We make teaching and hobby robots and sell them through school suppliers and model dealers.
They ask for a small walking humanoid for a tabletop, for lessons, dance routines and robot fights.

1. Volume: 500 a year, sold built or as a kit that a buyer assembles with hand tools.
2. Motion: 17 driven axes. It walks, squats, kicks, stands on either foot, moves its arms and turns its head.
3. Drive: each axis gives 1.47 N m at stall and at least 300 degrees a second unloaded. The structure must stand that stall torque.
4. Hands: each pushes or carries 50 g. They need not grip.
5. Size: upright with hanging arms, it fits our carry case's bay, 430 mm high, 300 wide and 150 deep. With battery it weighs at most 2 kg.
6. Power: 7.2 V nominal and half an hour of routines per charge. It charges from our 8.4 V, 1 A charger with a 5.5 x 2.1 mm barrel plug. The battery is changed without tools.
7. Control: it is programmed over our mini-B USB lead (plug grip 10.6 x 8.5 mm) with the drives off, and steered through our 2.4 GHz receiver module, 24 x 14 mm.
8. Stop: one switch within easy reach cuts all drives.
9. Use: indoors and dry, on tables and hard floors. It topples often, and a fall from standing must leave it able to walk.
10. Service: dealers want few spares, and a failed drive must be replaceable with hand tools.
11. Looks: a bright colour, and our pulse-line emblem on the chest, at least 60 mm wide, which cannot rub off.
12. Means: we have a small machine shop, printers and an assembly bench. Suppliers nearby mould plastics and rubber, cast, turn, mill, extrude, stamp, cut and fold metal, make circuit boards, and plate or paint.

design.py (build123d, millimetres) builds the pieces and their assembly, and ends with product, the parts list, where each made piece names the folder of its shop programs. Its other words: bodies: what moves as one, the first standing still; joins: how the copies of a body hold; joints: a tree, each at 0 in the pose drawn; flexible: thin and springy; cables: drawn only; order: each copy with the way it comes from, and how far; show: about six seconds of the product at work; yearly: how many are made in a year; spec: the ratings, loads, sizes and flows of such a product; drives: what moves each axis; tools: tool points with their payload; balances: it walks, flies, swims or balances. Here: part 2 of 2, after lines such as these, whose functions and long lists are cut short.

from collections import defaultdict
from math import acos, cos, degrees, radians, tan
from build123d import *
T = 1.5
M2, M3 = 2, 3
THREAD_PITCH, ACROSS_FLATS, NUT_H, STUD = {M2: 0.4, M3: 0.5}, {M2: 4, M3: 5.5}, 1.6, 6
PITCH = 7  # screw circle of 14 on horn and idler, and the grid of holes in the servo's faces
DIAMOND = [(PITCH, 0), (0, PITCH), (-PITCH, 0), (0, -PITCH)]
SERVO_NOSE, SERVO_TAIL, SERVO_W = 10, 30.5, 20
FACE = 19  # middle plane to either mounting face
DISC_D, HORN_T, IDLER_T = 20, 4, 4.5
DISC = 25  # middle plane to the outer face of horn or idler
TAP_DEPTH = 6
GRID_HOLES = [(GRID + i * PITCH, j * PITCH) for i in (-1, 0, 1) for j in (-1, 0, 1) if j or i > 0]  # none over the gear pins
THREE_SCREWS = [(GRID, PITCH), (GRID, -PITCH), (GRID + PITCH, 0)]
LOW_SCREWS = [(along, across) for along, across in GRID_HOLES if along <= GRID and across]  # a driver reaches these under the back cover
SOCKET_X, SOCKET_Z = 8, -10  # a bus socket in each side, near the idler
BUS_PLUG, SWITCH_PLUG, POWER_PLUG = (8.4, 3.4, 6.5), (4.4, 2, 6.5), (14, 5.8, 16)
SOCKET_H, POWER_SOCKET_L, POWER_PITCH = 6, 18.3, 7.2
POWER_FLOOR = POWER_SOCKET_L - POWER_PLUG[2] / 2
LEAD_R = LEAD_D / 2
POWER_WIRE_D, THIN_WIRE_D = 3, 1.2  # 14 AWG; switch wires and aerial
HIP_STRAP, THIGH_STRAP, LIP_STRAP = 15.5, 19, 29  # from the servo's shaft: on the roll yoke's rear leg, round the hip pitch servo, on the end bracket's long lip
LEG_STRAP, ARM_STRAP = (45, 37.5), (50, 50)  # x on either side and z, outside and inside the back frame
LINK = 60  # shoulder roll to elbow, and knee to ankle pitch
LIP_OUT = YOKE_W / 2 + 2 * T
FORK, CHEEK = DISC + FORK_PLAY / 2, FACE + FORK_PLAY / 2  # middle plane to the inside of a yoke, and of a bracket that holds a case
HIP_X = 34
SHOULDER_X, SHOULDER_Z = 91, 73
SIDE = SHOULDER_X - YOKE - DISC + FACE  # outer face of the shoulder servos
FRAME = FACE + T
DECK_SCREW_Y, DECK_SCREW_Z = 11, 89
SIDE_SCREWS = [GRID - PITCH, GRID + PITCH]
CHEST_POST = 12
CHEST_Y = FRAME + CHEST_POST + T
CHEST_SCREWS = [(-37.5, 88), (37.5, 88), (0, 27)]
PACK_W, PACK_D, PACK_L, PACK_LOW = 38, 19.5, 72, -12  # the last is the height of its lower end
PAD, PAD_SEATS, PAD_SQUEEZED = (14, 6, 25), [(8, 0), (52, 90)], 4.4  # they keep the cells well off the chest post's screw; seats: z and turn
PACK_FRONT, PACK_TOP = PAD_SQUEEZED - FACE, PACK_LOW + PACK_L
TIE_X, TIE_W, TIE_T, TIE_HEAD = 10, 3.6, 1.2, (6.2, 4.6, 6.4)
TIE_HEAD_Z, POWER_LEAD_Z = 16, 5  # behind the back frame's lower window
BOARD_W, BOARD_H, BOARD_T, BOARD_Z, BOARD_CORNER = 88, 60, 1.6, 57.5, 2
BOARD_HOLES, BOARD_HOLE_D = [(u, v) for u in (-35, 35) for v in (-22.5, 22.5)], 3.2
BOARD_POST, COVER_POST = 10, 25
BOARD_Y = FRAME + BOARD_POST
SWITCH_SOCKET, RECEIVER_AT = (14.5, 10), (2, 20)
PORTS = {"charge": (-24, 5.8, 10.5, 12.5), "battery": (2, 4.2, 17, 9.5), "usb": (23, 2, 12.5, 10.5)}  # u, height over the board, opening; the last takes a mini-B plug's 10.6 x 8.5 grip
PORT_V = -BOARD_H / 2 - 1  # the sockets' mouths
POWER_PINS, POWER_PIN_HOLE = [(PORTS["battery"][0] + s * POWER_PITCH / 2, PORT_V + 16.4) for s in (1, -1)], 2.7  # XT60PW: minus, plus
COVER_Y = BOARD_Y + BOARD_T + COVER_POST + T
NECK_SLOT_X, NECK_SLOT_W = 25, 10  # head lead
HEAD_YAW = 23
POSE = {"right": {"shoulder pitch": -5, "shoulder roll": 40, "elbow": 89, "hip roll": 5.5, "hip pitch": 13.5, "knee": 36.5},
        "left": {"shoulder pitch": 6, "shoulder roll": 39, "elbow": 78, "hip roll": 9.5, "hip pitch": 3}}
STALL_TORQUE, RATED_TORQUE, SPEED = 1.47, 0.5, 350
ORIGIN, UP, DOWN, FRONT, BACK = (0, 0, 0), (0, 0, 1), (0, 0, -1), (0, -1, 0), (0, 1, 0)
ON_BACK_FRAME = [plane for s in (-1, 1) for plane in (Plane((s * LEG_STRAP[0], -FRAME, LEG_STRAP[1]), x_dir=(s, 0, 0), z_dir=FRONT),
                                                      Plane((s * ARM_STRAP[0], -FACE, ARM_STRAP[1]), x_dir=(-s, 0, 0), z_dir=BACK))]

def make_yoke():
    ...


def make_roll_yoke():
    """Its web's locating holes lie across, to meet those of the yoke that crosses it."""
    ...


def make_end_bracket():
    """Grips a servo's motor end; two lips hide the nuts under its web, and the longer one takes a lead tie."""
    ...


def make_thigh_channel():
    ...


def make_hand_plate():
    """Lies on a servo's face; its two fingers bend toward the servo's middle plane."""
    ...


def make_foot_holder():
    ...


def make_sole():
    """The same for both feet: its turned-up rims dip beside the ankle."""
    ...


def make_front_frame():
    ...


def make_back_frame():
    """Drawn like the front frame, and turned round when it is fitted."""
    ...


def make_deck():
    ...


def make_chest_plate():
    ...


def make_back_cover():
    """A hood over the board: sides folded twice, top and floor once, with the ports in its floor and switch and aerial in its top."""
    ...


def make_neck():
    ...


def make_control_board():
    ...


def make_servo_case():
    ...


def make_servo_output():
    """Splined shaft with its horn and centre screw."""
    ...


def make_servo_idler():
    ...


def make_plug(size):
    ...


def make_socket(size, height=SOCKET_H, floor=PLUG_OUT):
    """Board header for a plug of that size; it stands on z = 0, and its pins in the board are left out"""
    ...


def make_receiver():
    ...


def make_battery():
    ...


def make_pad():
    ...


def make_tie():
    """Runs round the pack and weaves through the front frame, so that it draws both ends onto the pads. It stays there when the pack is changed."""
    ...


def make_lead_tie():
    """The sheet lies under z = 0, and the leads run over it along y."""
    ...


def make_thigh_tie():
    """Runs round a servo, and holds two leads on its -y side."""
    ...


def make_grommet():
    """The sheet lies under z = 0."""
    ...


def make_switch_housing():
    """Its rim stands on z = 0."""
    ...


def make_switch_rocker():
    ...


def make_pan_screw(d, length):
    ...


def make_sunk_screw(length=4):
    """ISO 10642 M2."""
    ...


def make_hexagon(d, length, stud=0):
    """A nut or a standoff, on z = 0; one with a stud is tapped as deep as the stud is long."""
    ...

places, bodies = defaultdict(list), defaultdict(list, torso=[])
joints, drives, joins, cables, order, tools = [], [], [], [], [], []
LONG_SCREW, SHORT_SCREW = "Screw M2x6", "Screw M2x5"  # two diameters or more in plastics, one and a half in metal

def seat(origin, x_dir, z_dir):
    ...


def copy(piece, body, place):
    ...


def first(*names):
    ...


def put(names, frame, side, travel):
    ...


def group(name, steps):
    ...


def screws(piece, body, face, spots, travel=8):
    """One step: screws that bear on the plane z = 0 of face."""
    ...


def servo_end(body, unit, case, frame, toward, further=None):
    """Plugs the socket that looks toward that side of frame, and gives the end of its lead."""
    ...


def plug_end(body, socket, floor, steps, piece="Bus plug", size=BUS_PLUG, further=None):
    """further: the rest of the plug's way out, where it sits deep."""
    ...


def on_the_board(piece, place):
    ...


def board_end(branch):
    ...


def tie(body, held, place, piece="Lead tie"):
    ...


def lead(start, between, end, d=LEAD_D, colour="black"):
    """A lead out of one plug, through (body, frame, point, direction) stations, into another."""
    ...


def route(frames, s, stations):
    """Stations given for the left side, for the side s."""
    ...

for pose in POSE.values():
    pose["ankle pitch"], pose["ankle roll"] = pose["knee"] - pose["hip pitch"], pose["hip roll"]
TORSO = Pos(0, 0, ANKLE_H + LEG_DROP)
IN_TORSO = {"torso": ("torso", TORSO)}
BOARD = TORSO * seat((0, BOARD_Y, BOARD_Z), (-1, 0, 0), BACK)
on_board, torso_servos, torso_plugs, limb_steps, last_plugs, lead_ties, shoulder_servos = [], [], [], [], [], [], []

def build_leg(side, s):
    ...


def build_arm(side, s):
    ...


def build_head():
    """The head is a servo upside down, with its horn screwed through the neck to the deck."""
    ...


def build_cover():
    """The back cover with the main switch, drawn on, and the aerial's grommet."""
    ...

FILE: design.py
def build_torso():
    """The servos are set on the front frame and plugged, the back frame and the deck close the box, the limbs follow, and then board and covers."""
    front, back = TORSO * Rot(90, 0, 0), TORSO * Rot(0, 0, 180) * Rot(90, 0, 0)  # z points out of either face, y up
    posts = [(u, BOARD_Z + v) for u, v in BOARD_HOLES]
    hip_screws = lambda spots: [(s * HIP_X + across, along) for s in (-1, 1) for along, across in spots]
    sides = [TORSO * seat((s * (SIDE + T), 0, 0), (0, s, 0), (s, 0, 0)) for s in (-1, 1)]
    flange_screws = lambda y: [screws(LONG_SCREW, "torso", side, [(s * y, SHOULDER_Z - along) for along in SIDE_SCREWS]) for s, side in zip((-1, 1), sides)]

    frame = copy("Front frame", "torso", TORSO)
    pads = [copy("Battery pad", "torso", TORSO * Pos(0, PAD[1] / 2 - FACE, z) * Rot(0, turn, 0)) for z, turn in PAD_SEATS]
    battery = copy("Battery", "torso", TORSO * Pos(0, PACK_FRONT + PACK_D / 2, PACK_LOW))
    ties = [copy("Cable tie", "torso", TORSO * Pos(s * TIE_X, 0, 0)) for s in (-1, 1)]
    joins.extend([[pad, frame, "glue"] for pad in pads] + [[band, held, "tie"] for band in ties for held in (battery, frame)])

    u, over, *_ = PORTS["battery"]
    socket, battery_plug = BOARD * seat((u, PORT_V + POWER_SOCKET_L, BOARD_T + over), (1, 0, 0), (0, -1, 0)), []
    _, plug, *_ = plug_end("torso", on_the_board("Battery socket", socket), socket * Pos(0, 0, POWER_FLOOR), battery_plug, "Battery plug", POWER_PLUG)
    for (pin, _), colour in zip(POWER_PINS, ("black", "red")):
        lead(("torso", TORSO, (-pin, PACK_FRONT + PACK_D, POWER_LEAD_Z), BACK), [("torso", TORSO, (-pin, FRAME + T, POWER_LEAD_Z), BACK)],
             ("torso", plug, (pin - u, 0, POWER_PLUG[2]), UP), POWER_WIRE_D, colour)
    shoulder_end = lambda k, toward: servo_end("torso", *shoulder_servos[k], TORSO, toward, [30 * c for c in toward])
    lead(board_end("shoulders"), route(IN_TORSO, -1, BOARD_TO_SHOULDER), shoulder_end(0, BACK))
    lead(shoulder_end(0, FRONT), route(IN_TORSO, 1, BEHIND_CHEST), shoulder_end(1, FRONT))

    deck, cover, turned = build_head(), build_cover(), TORSO * Rot(0, 0, 180)
    rear = copy("Back frame", "torso", turned)
    for plane in ON_BACK_FRAME:
        tie("torso", rear, turned * plane.location)
    back_frame = group("back frame", [first(rear), screws("Board standoff", "torso", back * Pos(0, 0, FRAME), posts),
                                      screws("Screw M3x6", "torso", back * Pos(0, 0, FACE) * Rot(0, 180, 0), posts)])
    board = copy("Control board", "torso", BOARD)
    on_the_board("Radio receiver", BOARD * Pos(*RECEIVER_AT, BOARD_T) * Rot(0, 0, 90))
    joins.extend([part, board, "solder"] for part in on_board)
    board_group = group("board", [first(board), put(on_board, BOARD, UP, 8)])
    order.extend([
        first(frame), screws("Chest standoff", "torso", front * Pos(0, 0, FRAME), CHEST_SCREWS), screws(SHORT_SCREW, "torso", front * Pos(0, 0, FACE) * Rot(0, 180, 0), CHEST_SCREWS),
        put(pads, TORSO, BACK, 25), put([battery], TORSO, BACK, 25), {"put": ties, "in_place": "threaded"},
        *[put(unit, TORSO, BACK if len(unit) == 2 else DOWN, 45) for unit in torso_servos], screws(LONG_SCREW, "torso", front * Pos(0, 0, FRAME), hip_screws(THREE_SCREWS)), *flange_screws(-PITCH),
        *torso_plugs, {"put": [back_frame], "path": [[0, 45, 0]]}, screws(LONG_SCREW, "torso", back * Pos(0, 0, FRAME), hip_screws(LOW_SCREWS)), *flange_screws(PITCH),
        put([deck], TORSO, UP, 20), *[screws("Screw M2x4", "torso", side, [(y, DECK_SCREW_Z) for y in (-DECK_SCREW_Y, DECK_SCREW_Y)]) for side in sides],
        *limb_steps, put([board_group], TORSO, BACK, 15), screws("Cover standoff", "torso", back * Pos(0, 0, BOARD_Y + BOARD_T), posts), *last_plugs,
        {"put": lead_ties, "in_place": "threaded"}, {"put": [cover], "path": [[0, 0, -3], [0, 45, 0]]}, screws("Screw M3x6", "torso", back * Pos(0, 0, COVER_Y), posts), *battery_plug,
        put([copy("Chest plate", "torso", TORSO)], TORSO, FRONT, 20), screws(SHORT_SCREW, "torso", front * Pos(0, 0, CHEST_Y), CHEST_SCREWS)])


def leg_ties(side):
    """Where the ties on back frame, roll yoke and hip pitch servo hold the inner (-1) or the outer (1) of a leg's two long leads."""
    return [("torso", (LEG_STRAP[0] + side * LEAD_R, FRAME + LEAD_R, LEG_STRAP[1]), DOWN), ("hip", (side * LEAD_R, FORK + T + LEAD_R, -HIP_STRAP), DOWN),
            ("hip servo", (side * LEAD_R, SERVO_W / 2 + LEAD_R, -THIGH_STRAP), DOWN)]


# The ways of the leads on the left side, as (link, point, direction). Between ties and plugs, the loops are the slack for the joints' limits
INNER, OUTER = leg_ties(-1), leg_ties(1)
BOARD_TO_HIP = [("torso", (43, 49, 36), (1, 0.1, -0.9)), ("torso", (51, 40, 28), (-0.1, -0.9, -0.4)), ("torso", (55, 18, 13), (-0.1, -1, -0.5))]
ROUND_HIP = [("hip", (-28, 16, -6), (0, 0.2, -1)), ("hip", (-24, 8, -21), (0.1, -0.9, -0.3)), ("hip", (-22, -12, -16), (-0.2, -1, 0.2)), ("hip", (-13, -30, -26), (0.2, -0.1, -0.8))]
BOARD_TO_KNEE = [("torso", (47, 49, 57), (1, -0.3, 0.5)), ("torso", (52, 33, 57), (-0.8, -1, -0.5)), INNER[0], ("torso", (40, 38, 15), (-0.3, 0.6, -1)), INNER[1],
                 ("hip", (-3, 43, -45), (0.1, -0.3, -1)), ("thigh", (-2, 21, -4), (-0.2, -0.8, 0)), INNER[2], ("thigh", (-6, 8, -39), (-0.4, 0, -1))]
BEFORE_SHIN = [("shin", (3, -31, -9), (1, -0.5, -0.4)), ("shin", (17, -38, -28), DOWN), ("shin", (3, -30, -48), (-1, 0.6, -0.4))]
BOARD_TO_SHIN = [("torso", (44, 49, 63), (1, 0.1, 0.7)), ("torso", (56, 34, 63), (-0.1, -1, -0.8)), OUTER[0], ("torso", (48, 35, 15), (-0.3, 0.7, -1)), OUTER[1],
                 ("hip", (3, 45, -42), DOWN), ("thigh", (2, 19, -8), FRONT), OUTER[2], ("thigh", (13, 33, -47), (-0.9, 1, -0.9)),
                 ("shin", (0, LIP_OUT + LEAD_R, LIP_STRAP - LINK), DOWN)]
ROUND_ANKLE = [("ankle", (-18, 26, 8), (-1, 0.2, -0.6)), ("ankle", (-30, 22, -13), (0, -0.2, -1)), ("ankle", (-20, 19, -28), (1, 0, -0.2)),
               ("ankle", (-2, 17, -27), (0.9, 0.1, 0.2))]
BOARD_TO_ARM = [("torso", (44, 49, 78), (1, 0.1, 0.8)), ("torso", (56, 34, 78), (-0.1, -0.9, -0.8)), ("torso", (51, 19, 65), (-0.1, -0.6, -0.9)),
                ("torso", (ARM_STRAP[0], FACE - LEAD_R, ARM_STRAP[1]), DOWN), ("torso", (52, 6, 36), (0.5, -1, -0.2)), ("torso", (64, -2, 39), (1, 0.1, 0.7)),
                ("upper arm", (-20, 18, -15), (1, 0.1, -0.8)), ("upper arm", (-15, 18, -27), (-0.1, -0.2, -0.9)), ("upper arm", (-24, 15, -35), (-1, -0.2, 0)),
                ("upper arm", (-33, 11, -26), (0, -0.2, 1))]
ARM_TO_TIE = [("upper arm", (18, 4, -23), (-1, -0.4, -1)), ("upper arm", (LIP_OUT + LEAD_R, 0, -LIP_STRAP), (0, -0.7, -1))]
ROUND_ELBOW = {"right": [("upper arm", (16, -10, -74), (-0.3, 0.2, -1)), ("upper arm", (2, 1, -86), (-1, 1, 0.2))],
               "left": [("upper arm", (19, -12, -70), (-0.1, 0.2, -1)), ("upper arm", (7, 0, -86), (-1, 1, 0))]}
BOARD_TO_SHOULDER = [("torso", (44, 49, 69), (1, 0.2, 0.7)), ("torso", (53, 33, 73), (-0.5, -0.9, -0.5)), ("torso", (37, 22, 66), (-0.7, -1, -0.2))]
BEHIND_CHEST = [("torso", (x, -28, SHOULDER_Z - SOCKET_X), (1, 0, 0)) for x in (-18, 18)]
BOARD_TO_HEAD = [("torso", (29, 51, 73), (-0.6, 0, 1)), ("torso", (NECK_SLOT_X, 39, 95), (0, -0.3, 1)), ("torso", (26, 43, 120), (0.3, 0.7, 1)), ("torso", (30, 20, 142), (0, -1, -0.2))]
BOARD_TO_FOOT = BOARD_TO_SHIN + ROUND_ANKLE
SWITCH_LOOP = [(55, 61, DOWN), (55, 37, DOWN), (50, 32, FRONT), (45, 37, UP), (45, 62, UP)]  # y, z, direction: slack to plug the switch with the cover held off

for side_name, side_sign in (("right", -1), ("left", 1)):
    build_leg(side_name, side_sign)
    build_arm(side_name, side_sign)
build_torso()


def copies(piece, shape):
    return [place * shape for place in places[piece]]


if __name__ == "__main__":
    assembly = Compound(children=[
        *copies("Front frame", make_front_frame()),  # Front frame
        *copies("Back frame", make_back_frame()),  # Back frame
        *copies("Deck", make_deck()),  # Deck
        *copies("Neck", make_neck()),  # Neck
        *copies("Chest plate", make_chest_plate()),  # Chest plate
        *copies("Back cover", make_back_cover()),  # Back cover
        *copies("Yoke", make_yoke()),  # Yoke
        *copies("Roll yoke", make_roll_yoke()),  # Roll yoke
        *copies("End bracket", make_end_bracket()),  # End bracket
        *copies("Thigh channel", make_thigh_channel()),  # Thigh channel
        *copies("Hand plate", make_hand_plate()),  # Hand plate
        *copies("Foot holder", make_foot_holder()),  # Foot holder
        *copies("Sole", make_sole()),  # Sole
        *copies("Control board", make_control_board()),  # Control board
        *copies("Servo case", make_servo_case()),  # Servo case
        *copies("Servo output", make_servo_output()),  # Servo output
        *copies("Servo idler", make_servo_idler()),  # Servo idler
        *copies("Battery", make_battery()),  # Battery
        *copies("Battery pad", make_pad()),  # Battery pad
        *copies("Cable tie", make_tie()),  # Cable tie
        *copies("Lead tie", make_lead_tie()),  # Lead tie
        *copies("Thigh tie", make_thigh_tie()),  # Thigh tie
        *copies("Grommet", make_grommet()),  # Grommet
        *copies("Switch housing", make_switch_housing()),  # Switch housing
        *copies("Switch rocker", make_switch_rocker()),  # Switch rocker
        *copies("Switch socket", make_socket(SWITCH_PLUG)),  # Switch socket
        *copies("Switch plug", make_plug(SWITCH_PLUG)),  # Switch plug
        *copies("Radio receiver", make_receiver()),  # Radio receiver
        *copies("Bus socket", make_socket(BUS_PLUG)),  # Bus socket
        *copies("Bus plug", make_plug(BUS_PLUG)),  # Bus plug
        *copies("Battery socket", make_socket(POWER_PLUG, POWER_SOCKET_L, POWER_FLOOR)),  # Battery socket
        *copies("Battery plug", make_plug(POWER_PLUG)),  # Battery plug
        *copies("Chest standoff", make_hexagon(M2, CHEST_POST)),  # Chest standoff
        *copies("Board standoff", make_hexagon(M3, BOARD_POST)),  # Board standoff
        *copies("Cover standoff", make_hexagon(M3, COVER_POST, STUD)),  # Cover standoff
        *copies("Screw M2x4", make_pan_screw(M2, 4)),  # Screw M2x4
        *copies("Screw M2x5", make_pan_screw(M2, 5)),  # Screw M2x5
        *copies("Screw M2x6", make_pan_screw(M2, 6)),  # Screw M2x6
        *copies("Screw M2x14", make_pan_screw(M2, 14)),  # Screw M2x14
        *copies("Screw M3x6", make_pan_screw(M3, 6)),  # Screw M3x6
        *copies("Sole screw", make_sunk_screw()),  # Sole screw
        *copies("Nut M2", make_hexagon(M2, NUT_H)),  # Nut M2
    ])


def thread(d, spot, z_from, z_to, male=False):
    return {"male": male, "d": d, "pitch": THREAD_PITCH[d], "from": [*spot, z_from], "to": [*spot, z_to]}


def move(seconds, head_yaw=None, **targets):
    angles = {} if head_yaw is None else {"head yaw": head_yaw - HEAD_YAW}
    for key, pair in targets.items():
        kind = key.replace("_", " ")
        angles.update({f"{side} {kind}": round(angle - POSE[side][kind], 1) for side, angle in zip(POSE, pair)})
    return {"move": angles, "seconds": seconds}


SERVO = "serial bus servo, double shaft, M2 holes in both faces, metal gears 275:1, 6 to 8.4 V, 1.47 N m, 1.5 A at stall"
SWITCH = "rectangular rocker switch 21 x 15, cut-out 19.2 x 13, 1-pole, 6 A"
SHEET_PIECES = ["Front frame", "Back frame", "Deck", "Chest plate", "Back cover", "Yoke", "Roll yoke", "End bracket", "Thigh channel", "Foot holder", "Sole"]

product = {
    "name": "17-axis servo humanoid",
    "yearly": 500,
    "pieces": {
        **{name: {"folder": name.lower().replace(" ", "_"), "material": "aluminium 5052-H32", "finish": "#f7ee1e paint"} for name in SHEET_PIECES},
        "Hand plate": {"folder": "hand_plate", "material": "aluminium 6061-T6", "finish": "#f7ee1e paint"},
        "Neck": {"folder": "neck", "material": "acetal (POM)", "finish": "black plastic"},
        "Control board": {"folder": "control_board", "material": "FR4", "finish": "green plastic"},
        "Servo case": {"bought": SERVO, "material": "pa6, glass-filled", "finish": "black plastic", "grams": 51,
                       "threads": [thread(M2, spot, s * FACE, s * (FACE - TAP_DEPTH)) for s in (-1, 1) for spot in GRID_HOLES]},
        "Servo output": {"bought": SERVO, "material": "aluminium", "finish": "black paint", "grams": 3.5, "threads": [thread(M2, spot, DISC, DISC - HORN_T) for spot in DIAMOND]},
        "Servo idler": {"bought": SERVO, "material": "pom", "finish": "black plastic", "grams": 1.5, "threads": [thread(M2, spot, -DISC, IDLER_T - DISC) for spot in DIAMOND]},
        "Battery": {"bought": "lithium-ion battery pack 7.2 V 2.8 Ah 30 A, two 18650 high-drain cells in a sleeve, with protection and balancing board, thermistor and lead",
                    "material": "cells in pvc sleeve", "finish": "#3f74c0 plastic", "grams": 110},
        "Battery pad": {"bought": "self-adhesive foam pad 25 x 14 x 6", "material": "foam", "finish": "black foam", "grams": 0.22},
        "Cable tie": {"bought": "releasable cable tie 3.6 x 300, nylon, 180 N", "material": "pa66", "finish": "natural white nylon", "grams": 1.38, "flexible": True},
        "Lead tie": {"bought": "cable tie 2.5 x 100, nylon, 80 N", "material": "pa66", "finish": "black plastic", "grams": 0.3, "flexible": True},
        "Thigh tie": {"bought": "cable tie 2.5 x 160, nylon, 80 N", "material": "pa66", "finish": "black plastic", "grams": 0.48, "flexible": True},
        "Grommet": {"bought": "rubber grommet for a 5 mm hole, 5 x 3, 1.5 mm panel", "material": "rubber", "finish": "black rubber", "grams": 0.19, "flexible": True},
        "Switch housing": {"bought": SWITCH, "material": "pa66", "finish": "black plastic", "grams": 2.8},
        "Switch rocker": {"bought": SWITCH, "material": "pa66", "finish": "black plastic", "grams": 0.9},
        "Switch socket": {"bought": "board header JST PH, 2 pins at 2, 2 A", "material": "pa66, tinned brass pins", "finish": "white plastic", "grams": 0.1},
        "Switch plug": {"bought": "plug JST PH, 2 pins at 2, 2 A, crimped on its lead", "material": "pa66", "finish": "white plastic", "grams": 0.1},
        "Radio receiver": {"bought": "2.4 GHz serial receiver module, 5 V 25 mA, with wire aerial, in a 4-pin socket", "material": "FR4", "finish": "blue plastic", "grams": 3},
        "Bus socket": {"bought": "board header Molex 5267, 3 pins at 2.5, 3 A", "material": "pa66, tinned brass pins", "finish": "white plastic", "grams": 0.3},
        "Bus plug": {"bought": "plug Molex 5264, 3 pins at 2.5, 3 A, crimped on its lead", "material": "pa66", "finish": "white plastic", "grams": 0.3},
        "Battery socket": {"bought": "angled board header XT60PW, 2 pins at 7.2, 30 A", "material": "pa66, gilt brass pins", "finish": "#d9a51c plastic", "grams": 4},
        "Battery plug": {"bought": "plug XT60, 2 pins at 7.2, 30 A, soldered on its lead", "material": "pa66", "finish": "#d9a51c plastic", "grams": 3.5},
        "Chest standoff": {"bought": "hexagon standoff M2 x 12, female-female, 4 across flats, brass", "material": "brass", "finish": "brass", "grams": 1.1,
                           "threads": [thread(M2, (0, 0), end, CHEST_POST / 2) for end in (0, CHEST_POST)]},
        "Board standoff": {"bought": "hexagon standoff M3 x 10, female-female, 5.5 across flats, aluminium", "material": "aluminium 6061-T6", "finish": "aluminium", "grams": 0.56,
                           "threads": [thread(M3, (0, 0), end, BOARD_POST / 2) for end in (0, BOARD_POST)]},
        "Cover standoff": {"bought": "male-female hexagon standoff M3 x 25 + 6, 5.5 across flats, aluminium", "material": "aluminium 6061-T6", "finish": "aluminium", "grams": 1.77,
                           "threads": [thread(M3, (0, 0), -0.75, -STUD, male=True), thread(M3, (0, 0), COVER_POST, COVER_POST - STUD)]},
        # Screws in metal threads go in with medium thread locker, which is not listed among the joins
        **{f"Screw {size}": {"bought": f"ISO7045 {size}", "finish": "zinc steel"} for size in ("M2x4", "M2x5", "M2x6", "M2x14", "M3x6")},
        "Sole screw": {"bought": "ISO10642 M2x4", "finish": "zinc steel"},
        "Nut M2": {"bought": "ISO4032 M2", "finish": "zinc steel"},
    },
    "bodies": dict(bodies),
    "joins": joins,
    "joints": joints,
    "drives": drives,
    "tools": tools,
    "balances": True,
    # Rails
    #   VSERVO  7.2 V, 4.6 A mean, 9.5 A in hard work, 25.5 A with all motors stalled: 30 A pack - 14 AWG wires - 30 A plug J1 - 30 A blade fuse F1 -
    #           FETs Q1, Q2 - inner plane. Pack and path have 0.06 ohm, which leaves 6.6 V in hard work. The rocker switch (J5) works the FETs and
    #           is the stop: it cuts all drives. The pack's own board opens at a short, at 2.8 and 4.25 V a cell, and when its thermistor is hot.
    #   +5V     0.15 A through diode D2 and the low-drop regulator U1, with a reservoir of its own; it holds down to 5.5 V on VSERVO, and the 8 MHz
    #           controller to 3.5 V. It feeds controller, motion memory, bus buffers, radio receiver (J6), lamp and sounder. USB (J3) feeds it
    #           through D3, so the robot is programmed with its drives off. The TVS array U6 guards the USB data lines at the socket.
    #   CHARGE  1 A from the set's 8.4 V two-cell charger (constant current, then constant voltage, ends at 0.1 A): jack J2 - resettable fuse F2 -
    #           FETs Q3, Q4 - F1 - pack. The FETs stay open without a plug, with a reversed one, and with a live adaptor of over 10 V.
    # Drives: each servo holds its motor (1.5 A at stall), H-bridge, potentiometer and controller, and has no brake. A three-core lead brings
    # ground, supply and half-duplex data (U4, U5). No branch has more than two servos, so no 3 A plug carries over 3 A even at stall; a branch
    # takes 1.2 A in hard work, and its resettable 3 A fuse (F11 to F20, 2.4 A when warm) opens only on a damaged lead:
    #   J11, J16  right, left hip: hip roll - hip pitch        J14       shoulders: right - left shoulder pitch
    #   J12, J17  right, left shin: knee - ankle pitch         J19       head yaw
    #   J13, J18  right, left foot: ankle roll                 J15, J20  right, left arm: shoulder roll - elbow
    # Sensors: angle, load and temperature come back over the same leads; R11 and R12 take the pack's voltage to the controller.
    "cables": cables,
    "order": order,
    # It has no gyro, so its weight goes over one sole before the other lifts. On one leg the trunk leans 21 degrees and an arm reaches out over
    # that leg, which keeps hip and knee under their rated torque; with the trunk upright the hip would need 0.67 N m.
    "show": [
        move(1, head_yaw=-45, shoulder_pitch=(0, 0), shoulder_roll=(105, 155), elbow=(0, -65),
             hip_roll=(16, -3), hip_pitch=(26, 7), knee=(66, 8), ankle_pitch=(44, -15), ankle_roll=(-7, 17)),
        move(0.6, hip_roll=(13, -9), hip_pitch=(20, 42), knee=(56, 75), ankle_pitch=(36, 33), ankle_roll=(-8, 14)),
        move(0.6, head_yaw=0, shoulder_roll=(110, 150), elbow=(0, -60),
             hip_roll=(8, -7), hip_pitch=(18, 1), knee=(54, 8), ankle_pitch=(36, 7), ankle_roll=(-6, 7)),
        move(1, head_yaw=30, shoulder_pitch=(70, 0), shoulder_roll=(5, 105), elbow=(80, 0),
             hip_roll=(-6, 5), hip_pitch=(-11, 21), knee=(4, 59), ankle_pitch=(15, 38), ankle_roll=(6, -7)),
        move(0.8, head_yaw=60, shoulder_pitch=(90, -30), shoulder_roll=(0, 105),
             hip_roll=(-9, 12), hip_pitch=(46, 25), knee=(77, 55), ankle_pitch=(31, 30), ankle_roll=(11, -9)),
        move(0.5, head_yaw=0, shoulder_pitch=(60, -50), shoulder_roll=(0, 100), elbow=(70, 0),
             hip_roll=(-9, 13), hip_pitch=(60, 30), knee=(47, 68), ankle_pitch=(-13, 38), ankle_roll=(11, -8)),
        move(0.6, shoulder_pitch=(80, 0), shoulder_roll=(0, 105), elbow=(80, 0),
             hip_roll=(-7, 8), hip_pitch=(23, 31), knee=(6, 72), ankle_pitch=(-17, 41), ankle_roll=(8, -8)),
        move(0.7, head_yaw=-40, shoulder_pitch=(0, 0), shoulder_roll=(140, 140), elbow=(-30, -30),
             hip_roll=(0, 0), hip_pitch=(26, 1), knee=(29, 29), ankle_pitch=(3, 28), ankle_roll=(0, 0)),
        move(0.7, head_yaw=HEAD_YAW, shoulder_roll=(40, 40), elbow=(80, 80)),
    ],
    "spec": {"grams": 1700, "volts": 7.2, "run_hours": 0.5, "loads": [{"joint": drive["joint"], "newton_metres": STALL_TORQUE} for drive in drives if not drive["joint"].startswith("right")]},
}
